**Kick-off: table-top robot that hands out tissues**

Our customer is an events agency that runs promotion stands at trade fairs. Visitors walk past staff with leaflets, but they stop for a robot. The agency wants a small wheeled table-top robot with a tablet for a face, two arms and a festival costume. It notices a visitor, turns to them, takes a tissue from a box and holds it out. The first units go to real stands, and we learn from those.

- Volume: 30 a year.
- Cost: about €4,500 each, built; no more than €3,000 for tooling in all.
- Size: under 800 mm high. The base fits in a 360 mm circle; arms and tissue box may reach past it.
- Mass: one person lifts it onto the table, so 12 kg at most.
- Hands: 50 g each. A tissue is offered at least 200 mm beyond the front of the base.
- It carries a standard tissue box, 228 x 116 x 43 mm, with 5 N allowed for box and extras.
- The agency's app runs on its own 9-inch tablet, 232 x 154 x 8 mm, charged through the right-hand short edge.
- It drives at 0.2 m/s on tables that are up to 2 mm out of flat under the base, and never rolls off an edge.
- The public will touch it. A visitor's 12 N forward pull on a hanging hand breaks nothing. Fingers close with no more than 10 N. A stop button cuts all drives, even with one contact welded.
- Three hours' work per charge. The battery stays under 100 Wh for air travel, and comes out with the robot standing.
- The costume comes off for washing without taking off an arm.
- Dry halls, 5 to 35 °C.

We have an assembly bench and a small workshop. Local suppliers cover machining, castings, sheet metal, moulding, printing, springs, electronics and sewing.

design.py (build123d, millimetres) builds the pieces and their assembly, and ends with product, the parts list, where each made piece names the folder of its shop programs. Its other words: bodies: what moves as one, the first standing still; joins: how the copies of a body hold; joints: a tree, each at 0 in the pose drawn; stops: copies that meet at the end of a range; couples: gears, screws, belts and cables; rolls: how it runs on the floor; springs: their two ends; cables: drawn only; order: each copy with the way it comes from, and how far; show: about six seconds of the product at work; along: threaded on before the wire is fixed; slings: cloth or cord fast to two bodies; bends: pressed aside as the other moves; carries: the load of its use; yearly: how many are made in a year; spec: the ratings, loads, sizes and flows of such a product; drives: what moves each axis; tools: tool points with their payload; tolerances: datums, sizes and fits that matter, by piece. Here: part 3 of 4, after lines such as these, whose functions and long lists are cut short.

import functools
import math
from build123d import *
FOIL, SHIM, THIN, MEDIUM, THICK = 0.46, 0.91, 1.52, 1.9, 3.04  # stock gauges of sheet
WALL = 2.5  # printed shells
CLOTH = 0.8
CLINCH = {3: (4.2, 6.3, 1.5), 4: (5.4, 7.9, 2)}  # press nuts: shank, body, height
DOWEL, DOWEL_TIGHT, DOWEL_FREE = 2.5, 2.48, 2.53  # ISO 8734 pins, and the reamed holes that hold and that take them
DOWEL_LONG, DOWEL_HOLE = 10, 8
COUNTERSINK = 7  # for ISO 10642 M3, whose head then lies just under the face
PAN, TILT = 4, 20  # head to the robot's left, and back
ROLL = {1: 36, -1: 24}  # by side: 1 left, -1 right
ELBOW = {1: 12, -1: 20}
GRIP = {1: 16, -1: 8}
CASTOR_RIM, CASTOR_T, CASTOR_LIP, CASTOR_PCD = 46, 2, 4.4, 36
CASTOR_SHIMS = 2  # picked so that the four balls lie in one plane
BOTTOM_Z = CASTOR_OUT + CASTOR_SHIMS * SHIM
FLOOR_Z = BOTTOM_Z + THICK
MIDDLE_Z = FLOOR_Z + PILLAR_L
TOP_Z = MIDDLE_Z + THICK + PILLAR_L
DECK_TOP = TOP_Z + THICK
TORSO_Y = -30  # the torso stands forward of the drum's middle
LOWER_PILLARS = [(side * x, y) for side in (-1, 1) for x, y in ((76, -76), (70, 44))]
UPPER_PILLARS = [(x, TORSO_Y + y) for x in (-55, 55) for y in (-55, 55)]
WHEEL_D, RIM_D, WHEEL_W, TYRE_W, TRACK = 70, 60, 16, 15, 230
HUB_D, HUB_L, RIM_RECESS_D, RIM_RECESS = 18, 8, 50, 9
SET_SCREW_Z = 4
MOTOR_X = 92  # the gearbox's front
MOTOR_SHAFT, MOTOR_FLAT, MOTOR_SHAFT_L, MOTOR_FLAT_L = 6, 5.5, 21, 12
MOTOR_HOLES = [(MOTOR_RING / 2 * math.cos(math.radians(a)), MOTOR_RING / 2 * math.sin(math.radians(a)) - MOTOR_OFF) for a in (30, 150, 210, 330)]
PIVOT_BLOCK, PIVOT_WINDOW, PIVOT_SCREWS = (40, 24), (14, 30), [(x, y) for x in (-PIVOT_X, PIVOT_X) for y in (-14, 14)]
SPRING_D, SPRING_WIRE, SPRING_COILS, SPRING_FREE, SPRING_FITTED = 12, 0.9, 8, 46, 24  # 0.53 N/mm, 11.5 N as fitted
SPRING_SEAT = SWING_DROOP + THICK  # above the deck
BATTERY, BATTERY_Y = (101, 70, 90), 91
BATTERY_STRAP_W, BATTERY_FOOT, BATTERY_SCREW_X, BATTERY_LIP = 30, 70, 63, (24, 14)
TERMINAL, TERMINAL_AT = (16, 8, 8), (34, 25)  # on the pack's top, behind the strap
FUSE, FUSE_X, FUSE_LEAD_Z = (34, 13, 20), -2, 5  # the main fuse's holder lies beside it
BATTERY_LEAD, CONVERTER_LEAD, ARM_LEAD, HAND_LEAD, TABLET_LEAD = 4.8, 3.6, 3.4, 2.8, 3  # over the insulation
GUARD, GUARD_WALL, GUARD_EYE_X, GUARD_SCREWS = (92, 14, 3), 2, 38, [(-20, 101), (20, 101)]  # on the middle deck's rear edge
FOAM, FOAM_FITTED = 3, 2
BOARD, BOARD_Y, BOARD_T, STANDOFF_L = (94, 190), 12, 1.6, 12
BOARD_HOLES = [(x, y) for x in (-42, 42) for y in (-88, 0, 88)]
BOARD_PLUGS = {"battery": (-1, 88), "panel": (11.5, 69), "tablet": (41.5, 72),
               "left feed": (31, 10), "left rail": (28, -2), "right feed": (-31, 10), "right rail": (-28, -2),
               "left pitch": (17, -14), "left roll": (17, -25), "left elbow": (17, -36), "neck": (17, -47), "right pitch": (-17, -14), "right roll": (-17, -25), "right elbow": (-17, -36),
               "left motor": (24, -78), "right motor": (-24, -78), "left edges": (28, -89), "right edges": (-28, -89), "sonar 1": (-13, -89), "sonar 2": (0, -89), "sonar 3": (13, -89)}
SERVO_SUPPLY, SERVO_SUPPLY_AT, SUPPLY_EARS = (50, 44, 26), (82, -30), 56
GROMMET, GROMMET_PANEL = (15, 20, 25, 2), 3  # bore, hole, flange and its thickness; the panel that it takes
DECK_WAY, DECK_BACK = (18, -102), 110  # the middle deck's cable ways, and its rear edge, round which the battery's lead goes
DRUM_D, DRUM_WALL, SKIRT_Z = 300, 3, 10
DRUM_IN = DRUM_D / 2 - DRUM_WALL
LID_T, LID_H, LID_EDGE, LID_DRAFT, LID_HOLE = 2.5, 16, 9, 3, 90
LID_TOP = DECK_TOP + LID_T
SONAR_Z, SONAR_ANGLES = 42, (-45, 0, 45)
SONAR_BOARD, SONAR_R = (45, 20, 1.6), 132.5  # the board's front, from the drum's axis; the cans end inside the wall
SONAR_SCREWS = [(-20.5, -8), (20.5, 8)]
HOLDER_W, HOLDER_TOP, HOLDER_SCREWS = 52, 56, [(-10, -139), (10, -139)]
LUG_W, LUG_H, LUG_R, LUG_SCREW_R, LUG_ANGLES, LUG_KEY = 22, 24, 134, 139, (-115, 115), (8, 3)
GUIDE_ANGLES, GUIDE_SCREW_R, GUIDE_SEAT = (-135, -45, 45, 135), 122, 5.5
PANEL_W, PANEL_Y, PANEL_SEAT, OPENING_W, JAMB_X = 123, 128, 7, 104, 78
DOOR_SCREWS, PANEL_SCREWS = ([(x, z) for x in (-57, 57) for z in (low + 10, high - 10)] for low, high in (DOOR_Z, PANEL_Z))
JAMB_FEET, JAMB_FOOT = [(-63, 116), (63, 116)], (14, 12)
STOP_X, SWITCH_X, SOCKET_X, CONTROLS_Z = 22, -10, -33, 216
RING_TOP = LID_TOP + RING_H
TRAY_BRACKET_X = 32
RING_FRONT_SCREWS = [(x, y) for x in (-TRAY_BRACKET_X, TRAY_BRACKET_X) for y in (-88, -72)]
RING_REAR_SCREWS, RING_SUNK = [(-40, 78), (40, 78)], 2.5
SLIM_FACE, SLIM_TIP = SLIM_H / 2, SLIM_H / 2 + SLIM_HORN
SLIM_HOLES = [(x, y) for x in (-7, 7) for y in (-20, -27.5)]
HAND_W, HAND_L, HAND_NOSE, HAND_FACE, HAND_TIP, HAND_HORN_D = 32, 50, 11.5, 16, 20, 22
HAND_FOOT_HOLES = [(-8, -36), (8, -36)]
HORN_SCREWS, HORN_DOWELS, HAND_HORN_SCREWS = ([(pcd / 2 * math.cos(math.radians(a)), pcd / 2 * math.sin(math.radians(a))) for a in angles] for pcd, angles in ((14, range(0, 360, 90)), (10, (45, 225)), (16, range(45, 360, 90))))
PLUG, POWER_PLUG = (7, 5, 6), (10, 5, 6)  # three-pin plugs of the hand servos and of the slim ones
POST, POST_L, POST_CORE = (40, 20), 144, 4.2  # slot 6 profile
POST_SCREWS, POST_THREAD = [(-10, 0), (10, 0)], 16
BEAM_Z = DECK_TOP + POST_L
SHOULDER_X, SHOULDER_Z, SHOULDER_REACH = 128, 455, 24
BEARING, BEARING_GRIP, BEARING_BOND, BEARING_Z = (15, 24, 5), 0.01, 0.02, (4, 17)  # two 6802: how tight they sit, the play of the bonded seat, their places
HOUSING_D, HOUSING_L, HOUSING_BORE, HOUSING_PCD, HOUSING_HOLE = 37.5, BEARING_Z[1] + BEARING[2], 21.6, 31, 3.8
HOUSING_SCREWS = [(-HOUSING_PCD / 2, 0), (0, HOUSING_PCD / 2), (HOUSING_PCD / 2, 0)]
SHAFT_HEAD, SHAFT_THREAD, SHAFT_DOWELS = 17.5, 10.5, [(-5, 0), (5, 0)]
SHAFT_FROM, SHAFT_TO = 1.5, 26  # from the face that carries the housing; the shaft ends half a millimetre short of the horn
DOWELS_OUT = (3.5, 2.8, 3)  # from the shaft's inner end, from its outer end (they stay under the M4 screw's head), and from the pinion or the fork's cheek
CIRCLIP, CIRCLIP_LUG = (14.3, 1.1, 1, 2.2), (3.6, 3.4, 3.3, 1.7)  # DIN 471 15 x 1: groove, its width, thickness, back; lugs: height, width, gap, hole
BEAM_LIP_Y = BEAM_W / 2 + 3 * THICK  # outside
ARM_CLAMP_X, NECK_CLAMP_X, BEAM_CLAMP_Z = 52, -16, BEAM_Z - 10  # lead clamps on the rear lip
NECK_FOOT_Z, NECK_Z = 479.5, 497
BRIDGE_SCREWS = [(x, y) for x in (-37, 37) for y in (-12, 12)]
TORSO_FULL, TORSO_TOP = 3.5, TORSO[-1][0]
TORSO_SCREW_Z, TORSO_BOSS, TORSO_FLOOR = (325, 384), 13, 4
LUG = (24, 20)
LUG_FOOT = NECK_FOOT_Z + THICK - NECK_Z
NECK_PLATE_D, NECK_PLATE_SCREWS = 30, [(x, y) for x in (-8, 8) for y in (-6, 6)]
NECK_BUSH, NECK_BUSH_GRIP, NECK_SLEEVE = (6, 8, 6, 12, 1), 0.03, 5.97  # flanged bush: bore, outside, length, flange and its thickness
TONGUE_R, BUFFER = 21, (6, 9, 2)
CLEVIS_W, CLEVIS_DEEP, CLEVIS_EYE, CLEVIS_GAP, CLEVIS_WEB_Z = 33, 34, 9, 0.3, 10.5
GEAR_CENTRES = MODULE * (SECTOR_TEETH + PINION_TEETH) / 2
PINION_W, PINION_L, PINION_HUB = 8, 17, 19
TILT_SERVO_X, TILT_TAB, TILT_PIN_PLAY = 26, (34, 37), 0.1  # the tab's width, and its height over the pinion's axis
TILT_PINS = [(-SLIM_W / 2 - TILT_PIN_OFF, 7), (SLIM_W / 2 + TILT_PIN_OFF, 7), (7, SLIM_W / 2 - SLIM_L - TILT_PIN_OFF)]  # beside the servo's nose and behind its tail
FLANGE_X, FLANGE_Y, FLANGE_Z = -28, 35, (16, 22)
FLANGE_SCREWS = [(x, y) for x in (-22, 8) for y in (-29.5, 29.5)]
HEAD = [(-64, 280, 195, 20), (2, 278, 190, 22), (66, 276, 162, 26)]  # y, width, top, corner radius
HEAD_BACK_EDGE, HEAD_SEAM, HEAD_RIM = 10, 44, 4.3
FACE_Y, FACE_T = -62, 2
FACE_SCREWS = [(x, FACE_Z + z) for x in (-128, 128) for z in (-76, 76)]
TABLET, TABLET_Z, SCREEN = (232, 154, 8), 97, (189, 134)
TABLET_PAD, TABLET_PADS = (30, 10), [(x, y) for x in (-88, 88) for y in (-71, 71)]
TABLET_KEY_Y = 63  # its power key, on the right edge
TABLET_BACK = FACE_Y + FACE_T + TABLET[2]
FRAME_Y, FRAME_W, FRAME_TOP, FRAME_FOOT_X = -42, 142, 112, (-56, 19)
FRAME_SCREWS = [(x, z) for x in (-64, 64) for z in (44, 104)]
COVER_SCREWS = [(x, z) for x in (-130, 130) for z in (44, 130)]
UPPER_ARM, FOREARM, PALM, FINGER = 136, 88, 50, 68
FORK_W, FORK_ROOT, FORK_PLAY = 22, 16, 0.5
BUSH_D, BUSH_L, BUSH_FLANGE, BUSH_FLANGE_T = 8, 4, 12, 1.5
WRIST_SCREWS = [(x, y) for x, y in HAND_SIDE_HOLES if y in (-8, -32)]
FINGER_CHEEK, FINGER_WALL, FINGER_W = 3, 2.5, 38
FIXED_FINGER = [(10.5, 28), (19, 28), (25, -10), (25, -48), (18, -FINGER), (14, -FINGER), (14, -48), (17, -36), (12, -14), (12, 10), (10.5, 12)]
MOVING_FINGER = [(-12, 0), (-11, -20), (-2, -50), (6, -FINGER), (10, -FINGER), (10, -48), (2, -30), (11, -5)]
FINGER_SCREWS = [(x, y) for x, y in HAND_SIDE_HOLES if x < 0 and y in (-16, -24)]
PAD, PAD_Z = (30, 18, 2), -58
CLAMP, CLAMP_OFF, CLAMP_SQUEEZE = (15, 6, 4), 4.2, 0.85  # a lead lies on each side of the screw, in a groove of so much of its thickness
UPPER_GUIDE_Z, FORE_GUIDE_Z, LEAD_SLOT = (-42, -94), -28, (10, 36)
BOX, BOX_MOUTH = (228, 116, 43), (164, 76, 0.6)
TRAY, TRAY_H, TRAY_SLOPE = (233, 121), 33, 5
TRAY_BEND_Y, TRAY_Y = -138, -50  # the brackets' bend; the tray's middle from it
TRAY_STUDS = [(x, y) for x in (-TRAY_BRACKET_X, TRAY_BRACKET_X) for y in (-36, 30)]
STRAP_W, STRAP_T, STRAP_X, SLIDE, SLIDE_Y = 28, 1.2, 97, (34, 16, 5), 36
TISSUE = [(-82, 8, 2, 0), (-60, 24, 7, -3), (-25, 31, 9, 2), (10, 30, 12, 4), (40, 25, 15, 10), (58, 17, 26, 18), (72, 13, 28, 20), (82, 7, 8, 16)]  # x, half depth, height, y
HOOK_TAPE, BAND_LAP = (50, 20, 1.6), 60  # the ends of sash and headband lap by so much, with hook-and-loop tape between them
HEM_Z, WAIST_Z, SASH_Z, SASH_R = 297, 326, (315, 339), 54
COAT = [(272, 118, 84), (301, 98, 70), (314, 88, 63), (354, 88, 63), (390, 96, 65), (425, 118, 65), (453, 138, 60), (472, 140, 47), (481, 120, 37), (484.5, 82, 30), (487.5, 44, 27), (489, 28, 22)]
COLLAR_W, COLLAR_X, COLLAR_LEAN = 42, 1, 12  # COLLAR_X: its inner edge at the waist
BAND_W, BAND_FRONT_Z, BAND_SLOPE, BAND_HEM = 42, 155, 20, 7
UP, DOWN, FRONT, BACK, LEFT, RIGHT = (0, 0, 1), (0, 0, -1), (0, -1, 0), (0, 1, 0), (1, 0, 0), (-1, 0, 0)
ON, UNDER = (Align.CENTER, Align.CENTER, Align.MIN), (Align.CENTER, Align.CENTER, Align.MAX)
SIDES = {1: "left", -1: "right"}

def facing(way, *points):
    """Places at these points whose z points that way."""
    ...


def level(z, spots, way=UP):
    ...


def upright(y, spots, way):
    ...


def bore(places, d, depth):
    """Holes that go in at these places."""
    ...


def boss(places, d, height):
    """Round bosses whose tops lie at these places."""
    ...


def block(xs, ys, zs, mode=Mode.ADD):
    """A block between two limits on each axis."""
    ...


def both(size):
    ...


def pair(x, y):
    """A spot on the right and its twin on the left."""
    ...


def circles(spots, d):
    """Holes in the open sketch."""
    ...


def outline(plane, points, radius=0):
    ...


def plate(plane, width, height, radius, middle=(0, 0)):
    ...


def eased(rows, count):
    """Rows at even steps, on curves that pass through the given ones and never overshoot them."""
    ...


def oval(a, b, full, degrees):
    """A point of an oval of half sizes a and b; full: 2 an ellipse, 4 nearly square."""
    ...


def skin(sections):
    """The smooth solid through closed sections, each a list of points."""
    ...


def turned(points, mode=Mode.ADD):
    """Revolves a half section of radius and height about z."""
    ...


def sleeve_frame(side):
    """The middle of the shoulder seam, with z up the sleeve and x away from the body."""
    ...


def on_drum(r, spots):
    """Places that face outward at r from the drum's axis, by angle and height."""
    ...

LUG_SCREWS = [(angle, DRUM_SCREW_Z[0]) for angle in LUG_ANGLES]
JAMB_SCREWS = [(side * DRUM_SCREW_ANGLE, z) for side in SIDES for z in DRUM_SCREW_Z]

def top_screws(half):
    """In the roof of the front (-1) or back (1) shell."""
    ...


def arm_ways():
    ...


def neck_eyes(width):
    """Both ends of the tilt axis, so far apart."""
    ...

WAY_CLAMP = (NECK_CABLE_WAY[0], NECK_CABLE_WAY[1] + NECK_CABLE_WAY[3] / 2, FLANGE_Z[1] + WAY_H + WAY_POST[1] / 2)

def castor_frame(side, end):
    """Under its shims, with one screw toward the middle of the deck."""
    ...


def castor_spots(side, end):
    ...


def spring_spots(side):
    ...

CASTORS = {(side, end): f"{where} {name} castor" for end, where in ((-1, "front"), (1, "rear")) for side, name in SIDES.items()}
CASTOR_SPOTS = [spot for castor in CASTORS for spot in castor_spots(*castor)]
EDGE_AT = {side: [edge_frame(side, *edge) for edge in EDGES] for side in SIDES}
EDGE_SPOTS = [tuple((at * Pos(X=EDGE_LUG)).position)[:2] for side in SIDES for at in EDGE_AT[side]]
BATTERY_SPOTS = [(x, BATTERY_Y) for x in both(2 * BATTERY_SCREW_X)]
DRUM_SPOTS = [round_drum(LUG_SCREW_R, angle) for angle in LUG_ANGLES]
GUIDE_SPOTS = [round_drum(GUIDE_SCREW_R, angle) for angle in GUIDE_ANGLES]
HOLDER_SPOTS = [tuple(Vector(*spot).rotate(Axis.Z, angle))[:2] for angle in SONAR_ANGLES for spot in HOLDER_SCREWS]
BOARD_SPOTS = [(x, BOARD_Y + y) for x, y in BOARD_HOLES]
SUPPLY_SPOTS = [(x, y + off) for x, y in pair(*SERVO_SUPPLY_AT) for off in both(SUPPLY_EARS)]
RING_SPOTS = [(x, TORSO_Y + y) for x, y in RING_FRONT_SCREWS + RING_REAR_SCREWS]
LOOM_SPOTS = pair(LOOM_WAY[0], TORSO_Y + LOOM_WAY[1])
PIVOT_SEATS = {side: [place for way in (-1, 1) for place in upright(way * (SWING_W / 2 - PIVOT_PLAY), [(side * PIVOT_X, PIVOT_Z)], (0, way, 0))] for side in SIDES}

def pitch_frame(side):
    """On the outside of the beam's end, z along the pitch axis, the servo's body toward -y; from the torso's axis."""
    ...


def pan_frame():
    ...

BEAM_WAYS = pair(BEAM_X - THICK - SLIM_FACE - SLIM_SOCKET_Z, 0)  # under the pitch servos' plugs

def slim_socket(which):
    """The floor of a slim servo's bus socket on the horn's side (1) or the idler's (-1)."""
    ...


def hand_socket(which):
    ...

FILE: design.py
def make_main_switch():
    with BuildPart() as switch:
        Box(15, 21, 2, align=ON)
        Box(12.7, 19, 11, align=UNDER)
        extrude(outline(Plane.YZ, [(-8.3, 2), (8.3, 2), (8.3, 5), (-8.3, 3)]), 5, both=True)
        with Locations((0, 0, -11)), GridLocations(0, 7, 1, 2):
            Box(4.8, 0.8, 6, align=UNDER)
        for y in (-9.5, 9.5):  # the catches behind the panel
            block(both(6), (y - 0.6, y + 0.6), (-THIN - 2, -THIN - 0.05))
    return switch.part


def make_charging_socket():
    with BuildPart() as socket:
        Cylinder(5, 2, align=ON)
        Cylinder(4, 8, align=UNDER)
        Cylinder(3.25, 13, align=UNDER)
        bore(level(2, [(0, 0)]), 5.7, 9)
        boss(level(0.5, [(0, 0)]), 2, 8)
    return socket.part


def make_tablet():
    """Its back lies on z = 0."""
    with BuildPart() as tablet:
        extrude(plate(Plane.XY, *TABLET[:2], 9), TABLET[2])
        block(both(SCREEN[0] + 2.2), both(SCREEN[1] + 2.2), (TABLET[2] - 1, TABLET[2]), Mode.SUBTRACT)
        bore(level(TABLET[2], [(-102, 0)]), 3, 0.3)  # camera
        block((-TABLET[0] / 2 - 0.2, -TABLET[0] / 2), (TABLET_KEY_Y - 4, TABLET_KEY_Y + 4), (2.5, 4.5))  # power key
        block((TABLET[0] / 2 - 5, TABLET[0] / 2), both(7.5), (2.7, 5.3), Mode.SUBTRACT)  # micro USB
    return tablet.part


def make_tablet_screen():
    with BuildPart() as screen:
        block(both(SCREEN[0]), both(SCREEN[1]), (TABLET[2] - 1, TABLET[2]))
    return screen.part


def make_tablet_plug():
    """An angled micro-USB plug, placed like the tablet."""
    edge = TABLET[0] / 2
    with BuildPart() as plug:
        block((edge - 5, edge), both(7.52), (2.7, 5.3))  # tight in its socket
        extrude(plate(Plane.XY.offset(0.5), 11, 11, 2, (edge + 5.5, 0)), 7)
        boss(level(0.5, [(edge + 7, 0)]), 6, 8)
    return plug.part


def make_grommet():
    """The panel lies below z = 0."""
    way, hole, flange, lip = GROMMET
    with BuildPart() as grommet:
        boss(level(lip, [(0, 0)]) + level(-GROMMET_PANEL, [(0, 0)]), flange, lip)
        fillet(grommet.edges(), 0.4 * lip)
        boss(level(0, [(0, 0)]), hole, GROMMET_PANEL)
        bore(level(lip, [(0, 0)]), way, GROMMET_PANEL + 2 * lip)
    return grommet.part


def make_strap_slide():
    with BuildPart() as slide:
        extrude(plate(Plane.XY, *SLIDE[:2], 2), SLIDE[2])
        fillet(slide.edges().group_by(Axis.Z)[-1], 1.2)
        for end in (-1, 1):
            block(both(STRAP_W + 0.4), (end * 2, end * SLIDE[1]), (0, STRAP_T - 0.1), Mode.SUBTRACT)
            block(both(STRAP_W), (end * 3, end * 4.6), (3, SLIDE[2]), Mode.SUBTRACT)
    return slide.part


def make_hook_tape():
    """Both halves, closed."""
    with BuildPart() as tape:
        extrude(plate(Plane.XY, *HOOK_TAPE[:2], 2), HOOK_TAPE[2])
    return tape.part


def make_tissue_box():
    with BuildPart() as box:
        Box(*BOX, align=ON)
        fillet(box.edges(), 1)
        extrude(plate(Plane.XY.offset(BOX[2]), *BOX_MOUTH[:2], 30), -BOX_MOUTH[2], mode=Mode.SUBTRACT)  # the torn-out mouth
    return box.part


def make_tissue():
    ring = lambda x, half, high, y: [Vector(x, y + across, BOX[2] + up * (1 + 0.25 * math.sin(across / 5 + x / 14)) + high / 4) for across, up in (oval(half, 0.7 * high, 1.7, t) for t in range(270, 630, 20))]
    with BuildPart() as tuft:
        add(skin([ring(*row) for row in eased(TISSUE, 18)]))
        add(make_tissue_box(), mode=Mode.SUBTRACT)
    return tuft.part


# ================================================================ standard parts
SOCKET = {2: 1.5, 3: 2, 4: 2.5, 5: 3}
HEADS = {"ISO4762": {2: (3.8, 2), 4: (7, 4)}, "ISO7380": {3: (5.7, 1.65), 4: (7.6, 2.2), 5: (9.5, 2.75)}, "ISO7045": {2: (4, 1.6), 2.5: (5, 2.1)}, "TAPPING": {2.2: (4.2, 1.8)}}


def make_screw(name):
    """By its name in the catalogue; the head stands on z = 0."""
    standard, size = name.split()
    d, length = map(float, size.lstrip("M").split("x"))
    across, high = HEADS[standard][d]
    with BuildPart() as screw:
        Cylinder(across / 2, high, align=ON)
        fillet(screw.edges().group_by(Axis.Z)[-1], high * (0.1 if standard == "ISO4762" else 0.75))
        Cylinder(d / 2, length, align=UNDER)
        chamfer(screw.edges().group_by(Axis.Z)[0], d * (0.35 if standard == "TAPPING" else 0.12))
        with BuildSketch(Plane.XY.offset(high)):
            if standard in ("ISO7045", "TAPPING"):
                Rectangle(d, 0.5)
                Rectangle(0.5, d)
            else:
                RegularPolygon((3 if name.startswith("ISO4762 M4") else SOCKET[d]) / 2, 6, major_radius=False)
        extrude(amount=-0.6 * high, mode=Mode.SUBTRACT)
    return screw.part


def make_countersunk_screw():
    """ISO 10642 M3 x 8; the head's top lies on z = 0."""
    with BuildPart() as screw:
        turned([(0, 0), (3.36, 0), (1.5, -1.86), (1.5, -7.7), (1.2, -8), (0, -8)])
        with BuildSketch():
            RegularPolygon(SOCKET[3] / 2, 6, major_radius=False)
        extrude(amount=-1.3, mode=Mode.SUBTRACT)
    return screw.part


def make_set_screw():
    with BuildPart() as screw:
        Cylinder(2, 6, align=UNDER)
        chamfer(screw.edges().group_by(Axis.Z)[0], 0.5)
        with BuildSketch():
            RegularPolygon(1, 6, major_radius=False)
        extrude(amount=-2.3, mode=Mode.SUBTRACT)
    return screw.part


def make_nut(d, flats, high, collar=0):
    with BuildPart() as nut:
        with BuildSketch():
            RegularPolygon(flats / 2, 6, major_radius=False)
        extrude(amount=high)
        Cylinder(flats / 2 - 0.2, high + collar, align=ON)
        bore(level(0, [(0, 0)], DOWN), d, high + collar)
    return nut.part


def make_ring(inside, outside, low, high):
    """Washers, inserts, standoffs and bearing rings."""
    with BuildPart() as ring:
        boss(level(high, [(0, 0)]), outside, high - low)
        bore(level(high, [(0, 0)]), inside, high - low)
    return ring.part


def make_bearing_outer_ring():
    with BuildPart() as ring:
        add(make_ring(18.3, BEARING[1], 0, BEARING[2]))
        chamfer(ring.edges().filter_by(GeomType.CIRCLE).sort_by(SortBy.RADIUS)[-2:], 0.3)
    return ring.part


def make_press_nut(d):
    shank, across, high = CLINCH[d]
    with BuildPart() as nut:
        turned([(d / 2, -0.9), (shank / 2, -0.9), (shank / 2, 0), (across / 2, 0), (across / 2, high), (d / 2, high)])
    return nut.part


def make_dowel(length):
    """The leading end lies on z = 0."""
    lead = 0.4
    with BuildPart() as pin:
        with Locations((0, 0, lead)):
            Cylinder(DOWEL / 2, length - lead, align=ON)
        fillet(pin.edges().sort_by(Axis.Z)[-1], 0.08 * DOWEL)
        Cone(DOWEL / 2 - lead * math.tan(math.radians(15)), DOWEL / 2, lead, align=ON)
    return pin.part


def make_circlip():
    groove, _, t, back = CIRCLIP
    high, wide, gap, eye = CIRCLIP_LUG
    r, x = groove / 2, (gap + wide) / 2
    with BuildPart() as clip:
        with BuildSketch() as flat:
            with Locations((0, 0.2 * back)):
                Circle(r + 0.8 * back)
            with Locations(*pair(x, -0.6 * r)):
                Rectangle(wide, r + high, align=(Align.CENTER, Align.MAX))
            Circle(r + high, mode=Mode.INTERSECT)
            Circle(r, mode=Mode.SUBTRACT)
            Rectangle(gap, r + 2 * high, align=(Align.CENTER, Align.MAX), mode=Mode.SUBTRACT)
            fillet(flat.vertices(), 0.15 * back)
            circles(pair(x, -math.sqrt((r + high - eye) ** 2 - x ** 2)), eye)
        extrude(amount=t)
    return clip.part


def make_neck_bush():
    """The flange stands on z = 0."""
    inside, outside, length, flange, t = NECK_BUSH
    with BuildPart() as bush:
        with Locations((0, 0, t - length)):
            Cylinder(outside / 2, length, align=ON)
        chamfer(bush.edges().filter_by(GeomType.CIRCLE).sort_by(Axis.Z)[0], 0.5, 0.5 * math.tan(math.radians(30)), reference=bush.faces().filter_by(GeomType.CYLINDER)[0])
        Cylinder(flange / 2, t, align=ON)
        Cylinder(inside / 2, 3 * length, mode=Mode.SUBTRACT)
        rims = bush.edges().filter_by(GeomType.CIRCLE).group_by(Axis.Z)[-1].sort_by(SortBy.RADIUS)
        chamfer(rims[0], 0.3 * t)
        fillet(rims[-1], 0.2 * t)
    return bush.part


def make_stud():
    """Pressed in flush from z = 0."""
    with BuildPart() as stud:
        Cylinder(1.5, 10, align=ON)
        chamfer(stud.edges().group_by(Axis.Z)[-1], 0.3)
    return stud.part


# ================================================================ frames
TORSO_AT = Pos(0, TORSO_Y, 0)
NECK_AT = TORSO_AT * Pos(0, 0, NECK_Z) * Rot(0, 0, PAN)
HEAD_AT = NECK_AT * Rot(-TILT, 0, 0)
TILT_SERVO_AT = HEAD_AT * Plane((TILT_SERVO_X + SLIM_FACE, 0, GEAR_CENTRES), x_dir=BACK, z_dir=RIGHT).location
TRAY_AT = Pos(0, TRAY_BEND_Y, RING_TOP + THICK) * Rot(TRAY_SLOPE, 0, 0) * Pos(0, TRAY_Y, 0)
BOARD_AT = Pos(0, BOARD_Y, MIDDLE_Z + STANDOFF_L)
BATTERY_AT = Pos(0, BATTERY_Y, FLOOR_Z)
FUSE_AT = BATTERY_AT * Pos(FUSE_X, TERMINAL_AT[1], BATTERY[2])
PANEL_AT = Plane((0, PANEL_Y, 0), x_dir=RIGHT, z_dir=BACK).location
TABLET_AT = HEAD_AT * Pos(0, TABLET_BACK, TABLET_Z) * Rot(90, 0, 0)
MOTOR_AT = {side: Plane((side * MOTOR_X, 0, WHEEL_D / 2), x_dir=(0, -side, 0), z_dir=(side, 0, 0)).location for side in SIDES}
SONAR_AT = [Rot(0, 0, angle) * Pos(0, -SONAR_R, SONAR_Z) * Rot(90, 0, 0) for angle in SONAR_ANGLES]
SHOULDER_AT = {side: TORSO_AT * Pos(side * SHOULDER_X, 0, SHOULDER_Z) for side in SIDES}
UPPER_AT = {side: SHOULDER_AT[side] * Rot(0, -side * ROLL[side], 0) for side in SIDES}
FORE_AT = {side: UPPER_AT[side] * Pos(0, 0, -UPPER_ARM) * Rot(0, side * ELBOW[side], 0) for side in SIDES}
HAND_AT = {side: FORE_AT[side] * Pos(0, 0, -FOREARM) for side in SIDES}
GRIP_AT = {side: HAND_AT[side] * Pos(0, 0, -PALM) for side in SIDES}
FINGER_AT = {side: GRIP_AT[side] * Rot(0, GRIP[side], 0) for side in SIDES}
HANGING, STANDING = Rot(90, 0, 0), Rot(90, 0, 0) * Rot(0, 0, 180)  # a servo with its horn to the front, its body below or above the axis


# ================================================================ where each copy goes, in the order of assembly
PLACES, BODIES, JOINS, DRIVEN, PLUGS = {}, {"base": []}, [], {}, {}

def fit(piece, body, *places):
    """Adds copies of a piece to a body, and gives their names."""
    first = len(PLACES.setdefault(piece, [])) + 1
    PLACES[piece] += places
    names = [f"{piece}-{first + k}" for k in range(len(places))]
    BODIES.setdefault(body, []).extend(names)
    return names


def toward(frame, way=UP):
    return [round(v, 5) for v in (frame * Pos(*way)).position - frame.position]


def point(frame, *at):
    return [round(v, 3) for v in (frame * Pos(*at)).position]


def put(names, way=None, travel=30):
    return [{"put": names, "from": list(way), "travel": travel} if way else {"put": names}]


def tie(*names):
    return [{"put": [name], "in_place": "tied"} for name in names]


def group(name, steps, way, travel):
    return [{"group": name, "steps": steps}, *put([f"@{name}"], way, travel)]


def join(how, names, other):
    JOINS.extend([name, other, how] for name in names)
    return names


def fasten(piece, body, places, travel=20, into=None, sign=1):
    """Screws, or with into pressed nuts and inserts, each put in along its own z."""
    names, ways = fit(piece, body, *places), {}
    for name, place in zip(names, places):
        ways.setdefault(tuple(toward(place, (0, 0, sign))), []).append(name)
    if into:
        join("press", names, into)
    return [step for way, some in ways.items() for step in put(some, way, travel)]


def on(frame, places):
    return [frame * place for place in places]


def servo(kind, joint, case_body, case_at, horn_body, horn_at=None):
    DRIVEN[joint] = fit(f"{kind} servo", case_body, case_at) + fit(f"{kind} servo horn", horn_body, horn_at or case_at)
    return DRIVEN[joint]


def plug_in(joint, piece, body, *sockets):
    """The plug of the lead that comes to a joint's servo, and of one that goes on to the next."""
    PLUGS[joint] = [(body, socket * Pos(0, 0, PLUG[2])) for socket in sockets]
    return fasten(piece, body, sockets, 3, DRIVEN[joint][0])


def grommets(deck, z, spots):
    """Each is squeezed into one side of its hole and pushed home."""
    return [{"put": join("snap", fit("Grommet", "base", *level(z, spots)), deck), "path": [[1, 0, 0], [0, 0, 10]]}]


def idler_on(body, seat):
    """A bush and its screw on this seat."""
    return fasten("Idler bush", body, [seat]) + fasten("Screw M3x10", body, [seat * Pos(0, 0, BUSH_L + BUSH_FLANGE_T)])


def clamps(piece, body, places, screw="Screw M2x6"):
    return fasten(piece, body, places) + fasten(screw, body, [at * Pos(0, 0, CLAMP[2]) for at in places])


def drive_unit(side):
    at, swing, wheel_body = MOTOR_AT[side], f"{SIDES[side]} swing arm", f"{SIDES[side]} wheel"
    hub = at * Pos(0, 0, TRACK / 2 - WHEEL_W / 2 - HUB_L - MOTOR_X)
    steps = put(fit("Motor bracket", swing, at))
    DRIVEN[wheel_body] = fit("Gear motor", swing, at) + fit("Gear motor shaft", wheel_body, at)
    steps += put(DRIVEN[wheel_body], toward(at, DOWN), 40)
    steps += fasten("Screw M3x6", swing, on(at, level(THICK, MOTOR_HOLES)))
    wheel = fit("Wheel", wheel_body, hub)
    tyre = join("glue", fit("Tyre", wheel_body, hub * Pos(0, 0, HUB_L + 0.5)), wheel[0])
    steps += group(wheel_body, put(wheel) + put(tyre, toward(at)), toward(at), 30)
    steps += fasten("Set screw", wheel_body, on(hub, facing(BACK, (0, MOTOR_FLAT - MOTOR_SHAFT / 2 + 6, SET_SCREW_Z))))
    return group(f"{SIDES[side]} drive", steps, (side, 0, 0), 30) + [step for seat in PIVOT_SEATS[side] for step in idler_on("base", seat)]


SPRINGS = []


def lay_drives():
    [pivot] = fit("Pivot block", "base", Location())
    axle = put([pivot]) + fasten("Insert M3", "base", PIVOT_SEATS[1] + PIVOT_SEATS[-1] + level(FLOOR_Z, PIVOT_SCREWS, DOWN), 8, pivot) + drive_unit(1) + drive_unit(-1)
    steps = group("drives", axle, UP, 80) + fasten("Screw M3x8", "base", level(BOTTOM_Z, PIVOT_SCREWS, DOWN))
    for side, name in SIDES.items():
        seats = level(FLOOR_Z + SPRING_SEAT, spring_spots(side))
        springs = fit("Wheel spring", "base", *seats)
        SPRINGS.extend({"copy": spring, "from": [f"{name} swing arm", point(seat, 0, 0, 0)], "to": ["base", point(seat, 0, 0, SPRING_FITTED)]} for spring, seat in zip(springs, seats))
        steps += put(springs, UP, 45) + fasten("Spring post", "base", level(FLOOR_Z, spring_spots(side)), 45) + fasten("Screw M3x10", "base", level(BOTTOM_Z, spring_spots(side), DOWN))
    return steps


def lay_chassis():
    [deck] = fit("Bottom deck", "base", Pos(0, 0, BOTTOM_Z))
    steps = put([deck])
    steps += fasten("Press nut M3", "base", level(FLOOR_Z, CASTOR_SPOTS) + level(BOTTOM_Z, EDGE_SPOTS, DOWN), 5, deck)
    steps += fasten("Press nut M4", "base", level(BOTTOM_Z, BATTERY_SPOTS, DOWN), 5, deck)
    for (side, end), name in CASTORS.items():
        at = castor_frame(side, end)
        for k in reversed(range(CASTOR_SHIMS)):
            steps += put(fit("Castor shim", "base", at * Pos(0, 0, k * SHIM)), DOWN)
        steps += put(fit("Castor", "base", at) + fit("Castor ball", name, at), DOWN)
        steps += fasten("Screw M3x10", "base", level(at.position.Z - CASTOR_T, castor_spots(side, end), DOWN))
    for k, angle in enumerate(SONAR_ANGLES):
        at = Rot(0, 0, angle)
        [holder] = fit("Sonar holder", "base", at)
        unit = put([holder]) + fasten("Insert M3", "base", on(at, level(FLOOR_Z, HOLDER_SCREWS, DOWN)), 8, holder) + put(fit("Sonar", "base", SONAR_AT[k]), toward(at, BACK))
        unit += fasten("Tapping screw 2.2x6.5", "base", on(SONAR_AT[k], level(-SONAR_BOARD[2], SONAR_SCREWS, DOWN)))
        steps += group(f"sonar {k + 1}", unit, UP, 30)
    steps += fasten("Screw M3x8", "base", level(BOTTOM_Z, HOLDER_SPOTS, DOWN))
    steps += lay_drives()
    steps += put(fit("Edge sensor", "base", *EDGE_AT[1], *EDGE_AT[-1]), UP) + fasten("Screw M3x8", "base", level(FLOOR_Z + 2, EDGE_SPOTS))
    steps += put(fit("Battery strap", "base", BATTERY_AT), UP) + fasten("Screw M4x8", "base", level(FLOOR_Z + THIN, BATTERY_SPOTS))
    for k, angle in enumerate(LUG_ANGLES, 1):
        [lug] = fit("Drum lug", "base", Rot(0, 0, angle))
        inserts = fasten("Insert M3", "base", level(FLOOR_Z, [DRUM_SPOTS[k - 1]], DOWN) + on_drum(DRUM_IN, [LUG_SCREWS[k - 1]]), 8, lug)
        steps += group(f"drum lug {k}", put([lug]) + inserts, UP, 20)
    steps += fasten("Screw M3x8", "base", level(BOTTOM_Z, DRUM_SPOTS, DOWN))
    steps += put(fit("Pillar", "base", *level(FLOOR_Z, LOWER_PILLARS)), UP, 100) + fasten("Screw M4x12", "base", level(BOTTOM_Z, LOWER_PILLARS, DOWN))

    [deck] = fit("Middle deck", "base", Pos(0, 0, MIDDLE_Z))
    middle = put([deck]) + fasten("Press nut M3", "base", level(MIDDLE_Z, SUPPLY_SPOTS, DOWN) + level(MIDDLE_Z + THICK, GUARD_SCREWS), 5, deck)
    middle += fasten("Board standoff", "base", level(MIDDLE_Z, BOARD_SPOTS), 20, deck, -1) + grommets(deck, MIDDLE_Z + THICK, pair(*DECK_WAY))
    middle += put(fit("Lead guard", "base", Pos(0, 0, MIDDLE_Z)), DOWN) + fasten("Screw M3x8", "base", level(MIDDLE_Z - GUARD[2], GUARD_SCREWS, DOWN))
    middle += put(fit("Servo converter", "base", *(Pos(x, y, MIDDLE_Z + THICK) for x, y in pair(*SERVO_SUPPLY_AT))), UP)
    middle += fasten("Screw M3x8", "base", level(MIDDLE_Z + THICK + 2, SUPPLY_SPOTS))
    middle += put(fit("Controller board", "base", BOARD_AT), UP) + fasten("Screw M3x6", "base", on(BOARD_AT, level(BOARD_T, BOARD_HOLES)))
    middle += put(fit("Pillar", "base", *level(MIDDLE_Z + THICK, UPPER_PILLARS)), UP) + fasten("Screw M4x12", "base", level(MIDDLE_Z, UPPER_PILLARS, DOWN))
    steps += group("middle deck", middle, UP, 30) + fasten("Screw M4x12", "base", level(MIDDLE_Z + THICK, LOWER_PILLARS))

    [deck] = fit("Top deck", "base", Pos(0, 0, TOP_Z))
    top = put([deck]) + fasten("Press nut M4", "base", level(TOP_Z, RING_SPOTS, DOWN), 5, deck) + grommets(deck, DECK_TOP, LOOM_SPOTS)
    top += put(fit("Drum guide", "base", *(Rot(0, 0, angle) for angle in GUIDE_ANGLES)), DOWN) + fasten("Screw M3x8", "base", level(TOP_Z - GUIDE_SEAT, GUIDE_SPOTS, DOWN))
    top += put(fit("Post", "base", TORSO_AT * Pos(0, 0, DECK_TOP)), UP) + fasten("Screw M5x16", "base", on(TORSO_AT, level(TOP_Z, POST_SCREWS, DOWN)))
    return steps + group("top deck", top, UP, 30) + fasten("Screw M4x12", "base", level(DECK_TOP, UPPER_PILLARS))


def lay_lid():
    steps = put(fit("Lid", "base", Pos(0, 0, LID_TOP - LID_H)), UP, 180) + put(fit("Waist ring", "base", TORSO_AT * Pos(0, 0, LID_TOP)), UP, 180)
    return steps + fasten("Screw M4x30", "base", on(TORSO_AT, level(RING_TOP - RING_SUNK, RING_REAR_SCREWS)), 40)


def lay_drum():
    """The frame, then the drum from above. Once its screws are out, the drum also springs open and comes off to the front."""
    [frame] = fit("Panel frame", "base", Location())
    seats = upright(PANEL_Y, DOOR_SCREWS + PANEL_SCREWS, BACK) + on_drum(DRUM_IN, JAMB_SCREWS) + level(FLOOR_Z, JAMB_FEET, DOWN)
    steps = group("panel frame", put([frame]) + fasten("Insert M3", "base", seats, 8, frame), BACK, 50) + fasten("Screw M3x8", "base", level(BOTTOM_Z, JAMB_FEET, DOWN))
    return steps + put(fit("Drum", "base", Location()), UP, 410) + fasten("Screw M3x8", "base", on_drum(DRUM_D / 2, LUG_SCREWS + JAMB_SCREWS))


def lay_rear():
    """Battery and rear panel go in last, and are plugged in through the frame."""
    [battery] = fit("Battery", "base", BATTERY_AT)
    pack = put([battery]) + put(join("glue", fit("Battery fuse", "base", FUSE_AT), battery), UP)  # on foam tape, and held by its short lead too
    for seat in (Pos(0, 0, BATTERY[2]), Pos(0, -BATTERY[1] / 2, BATTERY[2] - BATTERY_STRAP_W / 2) * Rot(90, 0, 0)):
        pack += put(join("glue", fit("Battery foam", "base", BATTERY_AT * seat), battery), toward(seat))
    steps = group("battery", pack, BACK, 110)
    [door] = fit("Battery door", "base", PANEL_AT)
    foam = join("glue", fit("Battery foam", "base", PANEL_AT * Pos(0, FLOOR_Z + BATTERY[2] / 2, -FOAM)), door)
    steps += group("battery door", put([door]) + put(foam, FRONT), BACK, 40) + fasten("Screw M3x6", "base", upright(PANEL_Y + THIN, DOOR_SCREWS, BACK))

    [sheet] = fit("Rear panel", "base", PANEL_AT)
    stop, switch, socket = (PANEL_AT * Pos(x, CONTROLS_Z, THIN) for x in (STOP_X, SWITCH_X, SOCKET_X))
    panel = put([sheet]) + put(fit("Stop button", "base", stop) + fit("Stop button head", "base", stop), BACK)
    panel += put(fit("Stop button nut", "base", stop * Pos(0, 0, 2 - THIN)), FRONT) + put(fit("Stop button contacts", "base", stop), FRONT)
    panel += put(join("snap", fit("Main switch", "base", switch), sheet), BACK)
    panel += put(fit("Charging socket", "base", socket), BACK) + put(fit("Socket nut", "base", socket * Pos(0, 0, -THIN - 4)), FRONT)
    return steps + group("rear panel", panel, BACK, 70) + fasten("Screw M3x6", "base", upright(PANEL_Y + THIN, PANEL_SCREWS, BACK))


def bearing_drive(joint, kind, at, body, sockets, turn=0):
    """A servo behind the sheet at this frame, and before it a housing with bearings and shaft, which is built on the bench with each ring backed."""
    out, back, turning = toward(at), toward(at, DOWN), at * Rot(0, 0, turn)
    sunk = Pos(0, 0, -THICK - SLIM_FACE)
    steps = put(servo(kind, joint, "base", at * sunk, body, turning * sunk), back, 40)
    steps += fasten("Screw M2x6", "base", on(at, level(0, SLIM_HOLES))) + plug_in(joint, "Power plug", "base", *(at * sunk * slim_socket(k) for k in sockets))
    [housing], [shaft] = fit("Bearing housing", "base", at), fit("Joint shaft", body, turning)
    dowels = on(turning, level(SHAFT_FROM - DOWELS_OUT[0] + DOWEL_LONG, HORN_DOWELS, DOWN) + level(SHAFT_TO + DOWELS_OUT[1] - DOWEL_LONG, SHAFT_DOWELS))
    inner, outer = (join(how, fit("Bearing outer ring", "base", at * Pos(0, 0, z)), housing) + join("press", fit("Bearing inner ring", body, at * Pos(0, 0, z)), shaft) for how, z in zip(("glue", "press"), BEARING_Z))
    unit = put([housing]) + put(outer, out) + group(f"{joint} shaft", put([shaft]) + fasten("Dowel 2.5x10", body, dowels, 10, shaft), out, 35) + put(inner, back, 15)
    unit += put(join("snap", fit("Circlip", body, turning * Pos(0, 0, BEARING_Z[0] - CIRCLIP[1])), shaft), back, 10)
    return steps + group(f"{joint} bearing", unit, out, 20) + fasten("Screw M3x25", "base", on(at, level(HOUSING_L, HOUSING_SCREWS)), 30)


def lay_frame():
    [beam] = fit("Shoulder beam", "base", TORSO_AT)
    shoulders = put([beam]) + fasten("Press nut M3", "base", on(TORSO_AT, level(BEAM_Z, BRIDGE_SCREWS, DOWN)), 5, beam)
    shoulders += grommets(beam, BEAM_Z + THICK, [(x, TORSO_Y + y) for x, y in BEAM_WAYS])
    for side, name in SIDES.items():
        shoulders += bearing_drive(f"{name} shoulder pitch", "Shoulder", TORSO_AT * pitch_frame(side), f"{name} shoulder", (-1,))
    steps = group("shoulder beam", shoulders, UP, 30) + fasten("Screw M5x16", "base", on(TORSO_AT, level(BEAM_Z + THICK, POST_SCREWS)))
    bridge = put(fit("Neck bridge", "base", TORSO_AT)) + bearing_drive("neck pan", "Slim", TORSO_AT * pan_frame(), "neck", (-1, 1), PAN)
    [lug], foot = fit("Neck lug", "neck", NECK_AT), NECK_AT * Pos(0, 0, LUG_FOOT - THICK)
    unit = put([lug]) + fasten("Insert M3", "neck", on(foot, level(THICK, NECK_PLATE_SCREWS, DOWN)), 8, lug) + fasten("Neck bush", "neck", on(NECK_AT, neck_eyes(LUG[0] - 2 * NECK_BUSH[4])), 10, lug)
    unit += put(fit("Neck plate", "neck", foot), DOWN) + fasten("Countersunk screw M3x8", "neck", on(foot, level(COUNTERSINK / 2 - 3.36, NECK_PLATE_SCREWS, DOWN)))
    bridge += group("neck lug", unit, UP, 30) + fasten("Screw M4x12", "neck", [foot * Pos(0, 0, THICK)], 60)
    return steps + group("neck", bridge, UP, 70) + fasten("Screw M3x8", "base", on(TORSO_AT, level(BEAM_Z + 2 * THICK, BRIDGE_SCREWS)))


def lay_clevis():
    """It is lowered upright over sector and tongue. The head's two leads go through it now, while the torso is open; the tablet's goes downward, small plug first."""
    at = HEAD_AT
    [clevis] = fit("Neck clevis", "head", at)
    steps = put([clevis]) + fasten("Insert M3", "head", on(at, level(FLANGE_Z[1], FLANGE_SCREWS)), 8, clevis)
    for end in (-1, 1):
        seat = Plane(((BUFFER[0] - LUG[0]) / 2, end * (LUG[1] / 2 + BUFFER[2]), CLEVIS_WEB_Z + 1 + BUFFER[1] / 2), x_dir=LEFT, z_dir=(0, -end, 0))
        steps += put(join("glue", fit("Tilt buffer", "head", at * seat.location), clevis), toward(at), 20)
    steps = [{"group": "clevis", "steps": steps}, {"put": ["@clevis"], "turn": {"at": point(at, 0, 0, 0), "axis": toward(at, LEFT), "angle": TILT}, "from": list(UP), "travel": 45}]
    eyes = on(at, neck_eyes(CLEVIS_W))
    steps += fasten("Neck sleeve", "head", [eyes[0] * Pos(0, 0, -CLEVIS_W)], 40) + fasten("Neck washer", "head", eyes, 10)
    return steps + fasten("Neck bolt", "head", [eyes[0] * Pos(0, 0, 0.8)], 50) + fasten("Neck nut", "head", [eyes[1] * Pos(0, 0, 0.8)], 15)


def lay_loom():
    """The leads of arms and head are measured off to their loops and clamped, while the torso is open."""
    return clamps("Lead clamp", "base", [*ARM_CLAMP_AT.values(), NECK_CLAMP_AT]) + clamps("Lead clamp", "head", [HEAD_CLAMP_AT], "Tapping screw 2.2x9.5")


def lay_torso():
    [front], spots = fit("Torso front", "base", TORSO_AT), [(0, z) for z in TORSO_SCREW_Z]
    shell = put([front]) + fasten("Insert M4", "base", on(TORSO_AT, upright(-POST[1] / 2, spots, BACK)), 10, front)
    shell += put(fit("Neck stop", "base", *(TORSO_AT * Pos(0, 0, TORSO_TOP - WALL - THICK) * Rot(0, 0, turn) for turn in (0, 180))), DOWN, 10)
    steps = group("torso front", shell + fasten("Screw M2x6", "base", on(TORSO_AT, level(TORSO_TOP, top_screws(-1)))), FRONT, 90)
    [back] = fit("Torso back", "base", TORSO_AT)
    shell = put([back]) + [{"put": join("snap", fit("Grommet", "base", TORSO_AT * place), back), "path": [[0, 0, 1], [10 * side, 0, 0]]} for side, place in zip(SIDES, arm_ways())]
    steps += group("torso back", shell, BACK, 90) + fasten("Screw M4x30", "base", on(TORSO_AT, upright(POST[1] / 2 + TORSO_FLOOR, spots, BACK)), 90)
    return steps + fasten("Screw M2x6", "base", on(TORSO_AT, level(TORSO_TOP, top_screws(1))), 10)


# Screws in horns, idlers and hubs, and all that hold motors and servos, go in with medium thread locker.
def case_screws(body, at, spots, *faces):
    """Screws into the front and the back of the servo at this frame: for each, the piece and where its head lies."""
    return [step for (piece, z), way in zip(faces, (UP, DOWN)) for step in fasten(piece, body, on(at, level(way[2] * z, spots, way)))]


def idler(body, at, tip):
    """The bush and its screw on the back of the servo at this frame."""
    return idler_on(body, *on(at, level(-tip, [(0, 0)], DOWN)))


def on_face(at, x, y, z, way=BACK):
    """A place on an upright face that looks that way, with x across it."""
    return at * Plane((x, y, z), x_dir=LEFT, z_dir=way).location


UPPER_GUIDE_AT = {side: [on_face(UPPER_AT[side], 0, SLIM_FACE + FOIL + MEDIUM, z) for z in UPPER_GUIDE_Z] for side in SIDES}
FORE_GUIDE_AT = {side: on_face(FORE_AT[side], 0, SLIM_TIP + FORK_PLAY + MEDIUM, FORE_GUIDE_Z) for side in SIDES}
ARM_CLAMP_AT = {side: on_face(TORSO_AT, side * ARM_CLAMP_X, BEAM_LIP_Y, BEAM_CLAMP_Z) for side in SIDES}
NECK_CLAMP_AT, HEAD_CLAMP_AT = on_face(TORSO_AT, NECK_CLAMP_X, BEAM_LIP_Y, BEAM_CLAMP_Z), on_face(HEAD_AT, *WAY_CLAMP, FRONT)


def lay_arm(side):
    name = SIDES[side]
    shoulder, upper, fore, hand, finger = (f"{name} {link}" for link in ("shoulder", "upper arm", "forearm", "hand", "finger"))
    u, f, h, g = UPPER_AT[side], FORE_AT[side], HAND_AT[side], GRIP_AT[side]
    fork_at = SHOULDER_AT[side] * Rot(0, side * 90, 0)
    [fork_copy] = fit("Shoulder fork", shoulder, fork_at)
    steps = put([fork_copy], (side, 0, 0)) + fasten("Screw M4x12", shoulder, [fork_at * Pos(0, 0, THICK - SHOULDER_REACH)])

    roll, elbow, inward = u * HANGING, u * Pos(0, 0, -UPPER_ARM) * STANDING, toward(u, (-side, 0, 0))
    link = put(fit("Upper arm", upper, u * Pos(0, FOIL / 2, 0) * Rot(0, 0, 90 - side * 90)))
    for kind, joint, at, body, horn_at, sockets in (("Shoulder", "shoulder roll", roll, shoulder, fork_at * HANGING, (1,)), ("Slim", "elbow", elbow, fore, f * STANDING, (-1, 1))):
        link += put(servo(kind, f"{name} {joint}", upper, at, body, horn_at), inward) + put(fit("Arm shim", upper, at * Pos(0, 0, -SLIM_FACE - FOIL)), inward)
        link += case_screws(upper, at, SLIM_HOLES, ("Screw M2x5", SLIM_FACE + MEDIUM), ("Screw M2x6", SLIM_FACE + FOIL + MEDIUM))
        link += plug_in(f"{name} {joint}", "Power plug", upper, *(at * slim_socket(k) for k in sockets))
    steps += group(upper, link, (side, 0, 0), 50)
    steps += fasten("Dowel 2.5x10", shoulder, on(fork_at * HANGING, level(SLIM_TIP - DOWELS_OUT[2], HORN_DOWELS)), 10, fork_copy)
    steps += fasten("Screw M2x6", shoulder, on(fork_at * HANGING, level(SLIM_TIP + THICK, HORN_SCREWS))) + idler(upper, roll, SLIM_TIP)

    wrist, grip, down = h * Pos(0, 0, HAND_TIP) * Rot(180, 0, 0), g * STANDING, toward(f, DOWN)
    link = put(fit("Forearm", fore, f))
    link += put(servo("Hand", f"{name} wrist", fore, wrist, hand), down) + fasten("Screw M2x5", fore, on(wrist, level(-HAND_FACE - MEDIUM, WRIST_SCREWS, DOWN)))
    link += fasten("Horn screw", hand, [wrist * Pos(0, 0, HAND_TIP - 1.4)]) + plug_in(f"{name} wrist", "Bus plug", fore, *(wrist * hand_socket(k) for k in (-side, side)))
    link += put(fit("Palm", hand, h), down) + fasten("Screw M2x5", hand, on(h, level(-THIN, HAND_HORN_SCREWS, DOWN)))
    link += put(servo("Hand", f"{name} gripper", hand, grip, finger, FINGER_AT[side] * STANDING), down)
    behind = grip * Pos(0, 0, -HAND_FACE - FOIL)
    link += put(fit("Hand shim", hand, behind * Pos(0, HAND_FOOT_HOLES[0][1])), toward(g, LEFT))
    link += case_screws(hand, grip, HAND_FOOT_HOLES, ("Screw M2x5", HAND_FACE + THIN), ("Screw M2x5", HAND_FACE + FOIL + THIN))
    link += put(fit("Hand shim", hand, behind * Pos(*FINGER_SCREWS[0]) * Rot(0, 0, 90)), toward(g, BACK), 10)
    for piece, body, at, edge, way in (("Fixed finger", hand, g, FIXED_FINGER[5][0], RIGHT), ("Moving finger", finger, FINGER_AT[side], MOVING_FINGER[4][0], LEFT)):
        jaw, seat = fit(piece, body, at), at * Plane((edge, 0, PAD_Z), x_dir=BACK, z_dir=way).location
        pad = join("glue", fit("Finger pad", body, seat), jaw[0])
        link += group(f"{name} {piece.lower()}", put(jaw) + put(pad, toward(seat)), toward(g, [-v for v in way]), 40)
        if body == hand:
            link += case_screws(hand, grip, FINGER_SCREWS, *2 * [("Screw M2x6", FINGER_W / 2)])
    link += fasten("Screw M2x6", finger, on(FINGER_AT[side] * STANDING, level(HAND_TIP + FINGER_CHEEK, HAND_HORN_SCREWS))) + idler(hand, grip, HAND_TIP)
    link += fasten("Horn screw", finger, [grip * Pos(0, 0, HAND_TIP - 1.4)]) + plug_in(f"{name} gripper", "Bus plug", hand, grip * hand_socket(-side))
    steps += group(fore, link, toward(u, (side, 0, 0)), 45)
    steps += fasten("Screw M2x5", fore, on(f * STANDING, level(SLIM_TIP + MEDIUM, HORN_SCREWS))) + idler(upper, elbow, SLIM_TIP)
    return steps + clamps("Lead clamp", upper, UPPER_GUIDE_AT[side][:1]) + clamps("Cable guide", upper, UPPER_GUIDE_AT[side][1:]) + clamps("Cable guide", fore, [FORE_GUIDE_AT[side]])


def lay_head():
    at = HEAD_AT
    up, back, front, left, right = (toward(at, way) for way in (UP, BACK, FRONT, LEFT, RIGHT))
    [frame] = fit("Head frame", "head", at)
    drive = put([frame]) + fasten("Dowel 2.5x10", "head", on(TILT_SERVO_AT, level(SLIM_FACE + THICK - DOWEL_LONG, TILT_PINS)), 12, frame)
    drive += put(servo("Slim", "neck tilt", "head", TILT_SERVO_AT, "tilt pinion"), left)
    drive += fasten("Screw M2x6", "head", on(TILT_SERVO_AT, level(SLIM_FACE + THICK, SLIM_HOLES))) + plug_in("neck tilt", "Power plug", "head", TILT_SERVO_AT * slim_socket(1))
    [pinion] = fit("Tilt pinion", "tilt pinion", TILT_SERVO_AT * Pos(0, 0, SLIM_TIP))
    dowels = fasten("Dowel 2.5x10", "tilt pinion", on(TILT_SERVO_AT, level(SLIM_TIP - DOWELS_OUT[2] + DOWEL_LONG, HORN_DOWELS, DOWN)), 10, pinion)
    drive += group("tilt pinion", put([pinion]) + dowels, right, 30)
    drive += fasten("Cap screw M2x20", "tilt pinion", on(TILT_SERVO_AT, level(SLIM_TIP + PINION_L, HORN_SCREWS)))
    steps = group("tilt drive", drive, up, 40) + fasten("Screw M3x8", "head", on(at, level(FLANGE_Z[1] + THICK, FLANGE_SCREWS)))

    [shell] = fit("Head shell", "head", at)
    spots = upright(FACE_Y + FACE_T, FACE_SCREWS, FRONT) + upright(FRAME_Y, FRAME_SCREWS, BACK) + upright(HEAD_SEAM, COVER_SCREWS, BACK)
    head = put([shell]) + fasten("Insert M3", "head", on(at, spots), 8, shell)
    head += put(join("glue", fit("Tablet pad", "head", *(TABLET_AT * Pos(x, y, -FOAM_FITTED) for x, y in TABLET_PADS)), shell), front)
    tablet = put(fit("Tablet", "head", TABLET_AT) + fit("Tablet screen", "head", TABLET_AT))
    head += group("tablet", tablet + put(join("press", fit("Tablet plug", "head", TABLET_AT), "Tablet-1"), left, 10), front, 30)
    head += put(fit("Face plate", "head", at), front) + fasten("Face screw", "head", on(at, upright(FACE_Y, FACE_SCREWS, FRONT)))
    steps += group("head", head, front, 120) + fasten("Screw M3x8", "head", on(at, upright(FRAME_Y + THICK, FRAME_SCREWS, BACK)), 90)
    return steps + put(fit("Head cover", "head", at), back, 40) + fasten("Screw M3x8", "head", on(at, upright(HEAD_SEAM + 3, COVER_SCREWS, BACK)), 30)


def lay_tray():
    up = toward(TRAY_AT)
    [tray] = fit("Tray", "base", TRAY_AT)
    steps = put([tray]) + fasten("Tray stud", "base", on(TRAY_AT, level(THIN, TRAY_STUDS, DOWN)), 15, tray, -1)
    steps += put(fit("Tray bracket", "base", *(Pos(x, TRAY_BEND_Y, RING_TOP + THICK) for x in both(2 * TRAY_BRACKET_X))), toward(TRAY_AT, DOWN))
    steps += fasten("Lock nut M3", "base", on(TRAY_AT, level(-THICK, TRAY_STUDS, DOWN)), 10)
    steps = group("tray", steps, UP, 30) + fasten("Screw M4x35", "base", on(TORSO_AT, level(RING_TOP + THICK, RING_FRONT_SCREWS)), 40)
    return steps


def lay_load():
    up, top = toward(TRAY_AT), TRAY_AT * Pos(0, 0, THIN + BOX[2])
    steps = put(fit("Tissue box", "base", TRAY_AT * Pos(0, 0, THIN)) + fit("Tissue", "base", TRAY_AT * Pos(0, 0, THIN)), up, 50)
    for x in both(2 * STRAP_X):
        [strap] = join("tie", fit("Strap", "base", TRAY_AT * Pos(x, 0, 0)), "Tray-1")
        steps += tie(strap) + put(join("clamp", fit("Strap slide", "base", top * Pos(x, SLIDE_Y, 0)), strap), up, 10)
    return steps


SLINGS = []


def lay_costume():
    at, about = TORSO_AT, TORSO_AT * Rot(0, 0, 180)
    [back], [skirt], [sash] = fit("Coat back", "base", about), fit("Coat skirt", "base", about), fit("Sash", "base", at)
    [nape] = join("sew", fit("Collar back", "base", about), back)
    worn = [*join("rests", [back], "Torso back-1"), skirt, nape]
    join("sew", [skirt, sash], back)  # the sash is tacked to the middle of the back only
    for side, name in SIDES.items():
        [front] = fit(f"Coat front {name}", "base", at)
        [collar] = fit(f"Collar {name}", "base", at * Rot(0, side * COLLAR_LEAN, 0))
        [flap], [end] = fit(f"Coat skirt {name}", "base", at), fit(f"Collar end {name}", "base", at)
        heads = [fit(piece, "base", place)[0] for piece, place in zip(("Sleeve head", "Sleeve head mirrored")[::side], (at, about))]  # front and back
        [tape] = fit("Seam tape", f"{name} upper arm", at * sleeve_frame(side))
        [tube], [cuff] = (fit(piece, f"{name} forearm", at * sleeve_frame(side)) for piece in ("Sleeve", "Cuff"))
        join("sew", [back, flap, collar, heads[0]], front)
        join("sew", [skirt, end], flap)
        join("sew", [nape], collar)
        join("sew", [back, heads[0]], heads[1])
        join("sew", [*heads, tube], tape)
        join("sew", [cuff], tube)
        SLINGS.extend([[head, "base", f"{name} upper arm"] for head in heads] + [[tube, f"{name} upper arm", f"{name} forearm"]])
        worn += [front, flap, collar, end, *heads, tape, tube, cuff]
    lap = -COAT[2][2] - 3 * CLOTH  # the outside of the sash's inner end
    worn += [sash, *join("sew", fit("Hook tape", "base", on_face(at, 0, lap, sum(SASH_Z) / 2, FRONT)) + fit("Sash knot", "base", at * Pos(0, lap - HOOK_TAPE[2] - 0.7 * CLOTH, 0)), sash)]
    [band] = join("tie", fit("Headband", "head", HEAD_AT), "Head shell-1")
    middle = BAND_FRONT_Z + (BAND_W + BAND_HEM) / 2 - (HEAD[-1][0] - HEAD[0][0]) * math.tan(math.radians(BAND_SLOPE))
    return tie(*worn, band, *join("sew", fit("Headband hem", "head", HEAD_AT) + fit("Hook tape", "head", on_face(HEAD_AT, 0, HEAD[-1][0] + CLOTH, middle)), band))


ORDER = lay_chassis() + lay_drum() + lay_lid() + lay_frame() + lay_clevis() + lay_loom() + lay_torso() + lay_arm(1) + lay_arm(-1) + lay_tray() + lay_head() + lay_rear() + lay_costume() + lay_load()

# ================================================================ cables but for the loop at each wrist
# Rails: 12.8 V from the 30 A battery, through a 30 A fuse on the pack and two single leads of 4 mm2; all drives stalled at once take 28 A.
#   Control, 2 A fuse, then the main switch: the microcontroller module, a 3.3 V 0.5 A regulator (sensors), a 5 V 2 A one (tablet) and the stop loop.
#   Drives: two 35 A relays in series. A third, small relay puts a 4.7 ohm precharge resistor across the second, and opens once that has closed.
#   The stop button feeds all three coils through two break contacts in series, and the microcontroller's watchdog can drop each, so any one welded contact still leaves the rail dead.
#   The voltage behind each relay is read, so a welded relay contact is found and bars the next start. One welded contact in the button isn't found so; both are measured singly at service.
#   Behind them: two DRV8871 drivers (2.1 A each, 5 A fuse) and two 8 V 20 A converters (15 A fuse each; single leads of 2.5 mm2, in on XT30 and out on XT60).
#   Charger: 3 A fuse and a diode.
# Wheel motors and their encoders: one six-core lead each, from their drivers and the microcontroller's counter inputs.
# Servos (driver and absolute encoder inside, no brakes; about 1 A for each N m): seven branches of 8 V and data, each behind a 5 A fuse, on 8.5 A plugs.
#   Each pitch and each roll servo has its own (4.7 A); elbow, wrist and gripper share one (4.9 A, of which 2.4 A pass the hand's 3 A plugs), as do pan and tilt (5 A).
# Three sonars, a lead each, and eight edge sensors, four on each side's lead: 3.3 V. Whichever way the robot moves, a sensor passes a table's edge
#   13 mm or more before any wheel or castor; the controller holds it to 0.2 m/s there, and stops it in 12 mm.
# Tablet: its lead only charges it. It talks to the microcontroller by Bluetooth, and the drives stop if that link drops.
# A lead that crosses shoulder, elbow or neck is clamped on both sides of the joint, with a free loop between.
def via(body, frame, *spots):
    return [[body, point(frame, *spot)] for spot in spots]


def passing(body, frame, spot=(0, 0, 0), way=UP):
    return [[body, point(frame, *spot), toward(frame, way)]]


def clamped(body, at, lane, way, d=ARM_LEAD):
    """Through a clamp's groove at -x (-1) or +x (1), along its y (1) or against it (-1)."""
    return [spot for y in both(way * CLAMP[1]) for spot in passing(body, at, (lane * CLAMP_OFF, y, CLAMP_SQUEEZE * d / 2), (0, way, 0))]


def from_board(lead, rise=16, pin=0):
    at = BOARD_AT * Pos(*BOARD_PLUGS[lead], BOARD_T) * Pos(X=pin)
    return passing("base", at) + passing("base", at, (0, 0, rise))


def cable(d, finish, *stretches):
    return {"d": d, "finish": f"{finish} rubber", "through": [spot for stretch in stretches for spot in stretch]}


def bus(*stretches, d=ARM_LEAD):
    return cable(d, "#d8c6a8", *stretches)


def arrive(joint):
    return passing(*PLUGS[joint][0], way=DOWN)


def go_on(joint):
    return passing(*PLUGS[joint][1])
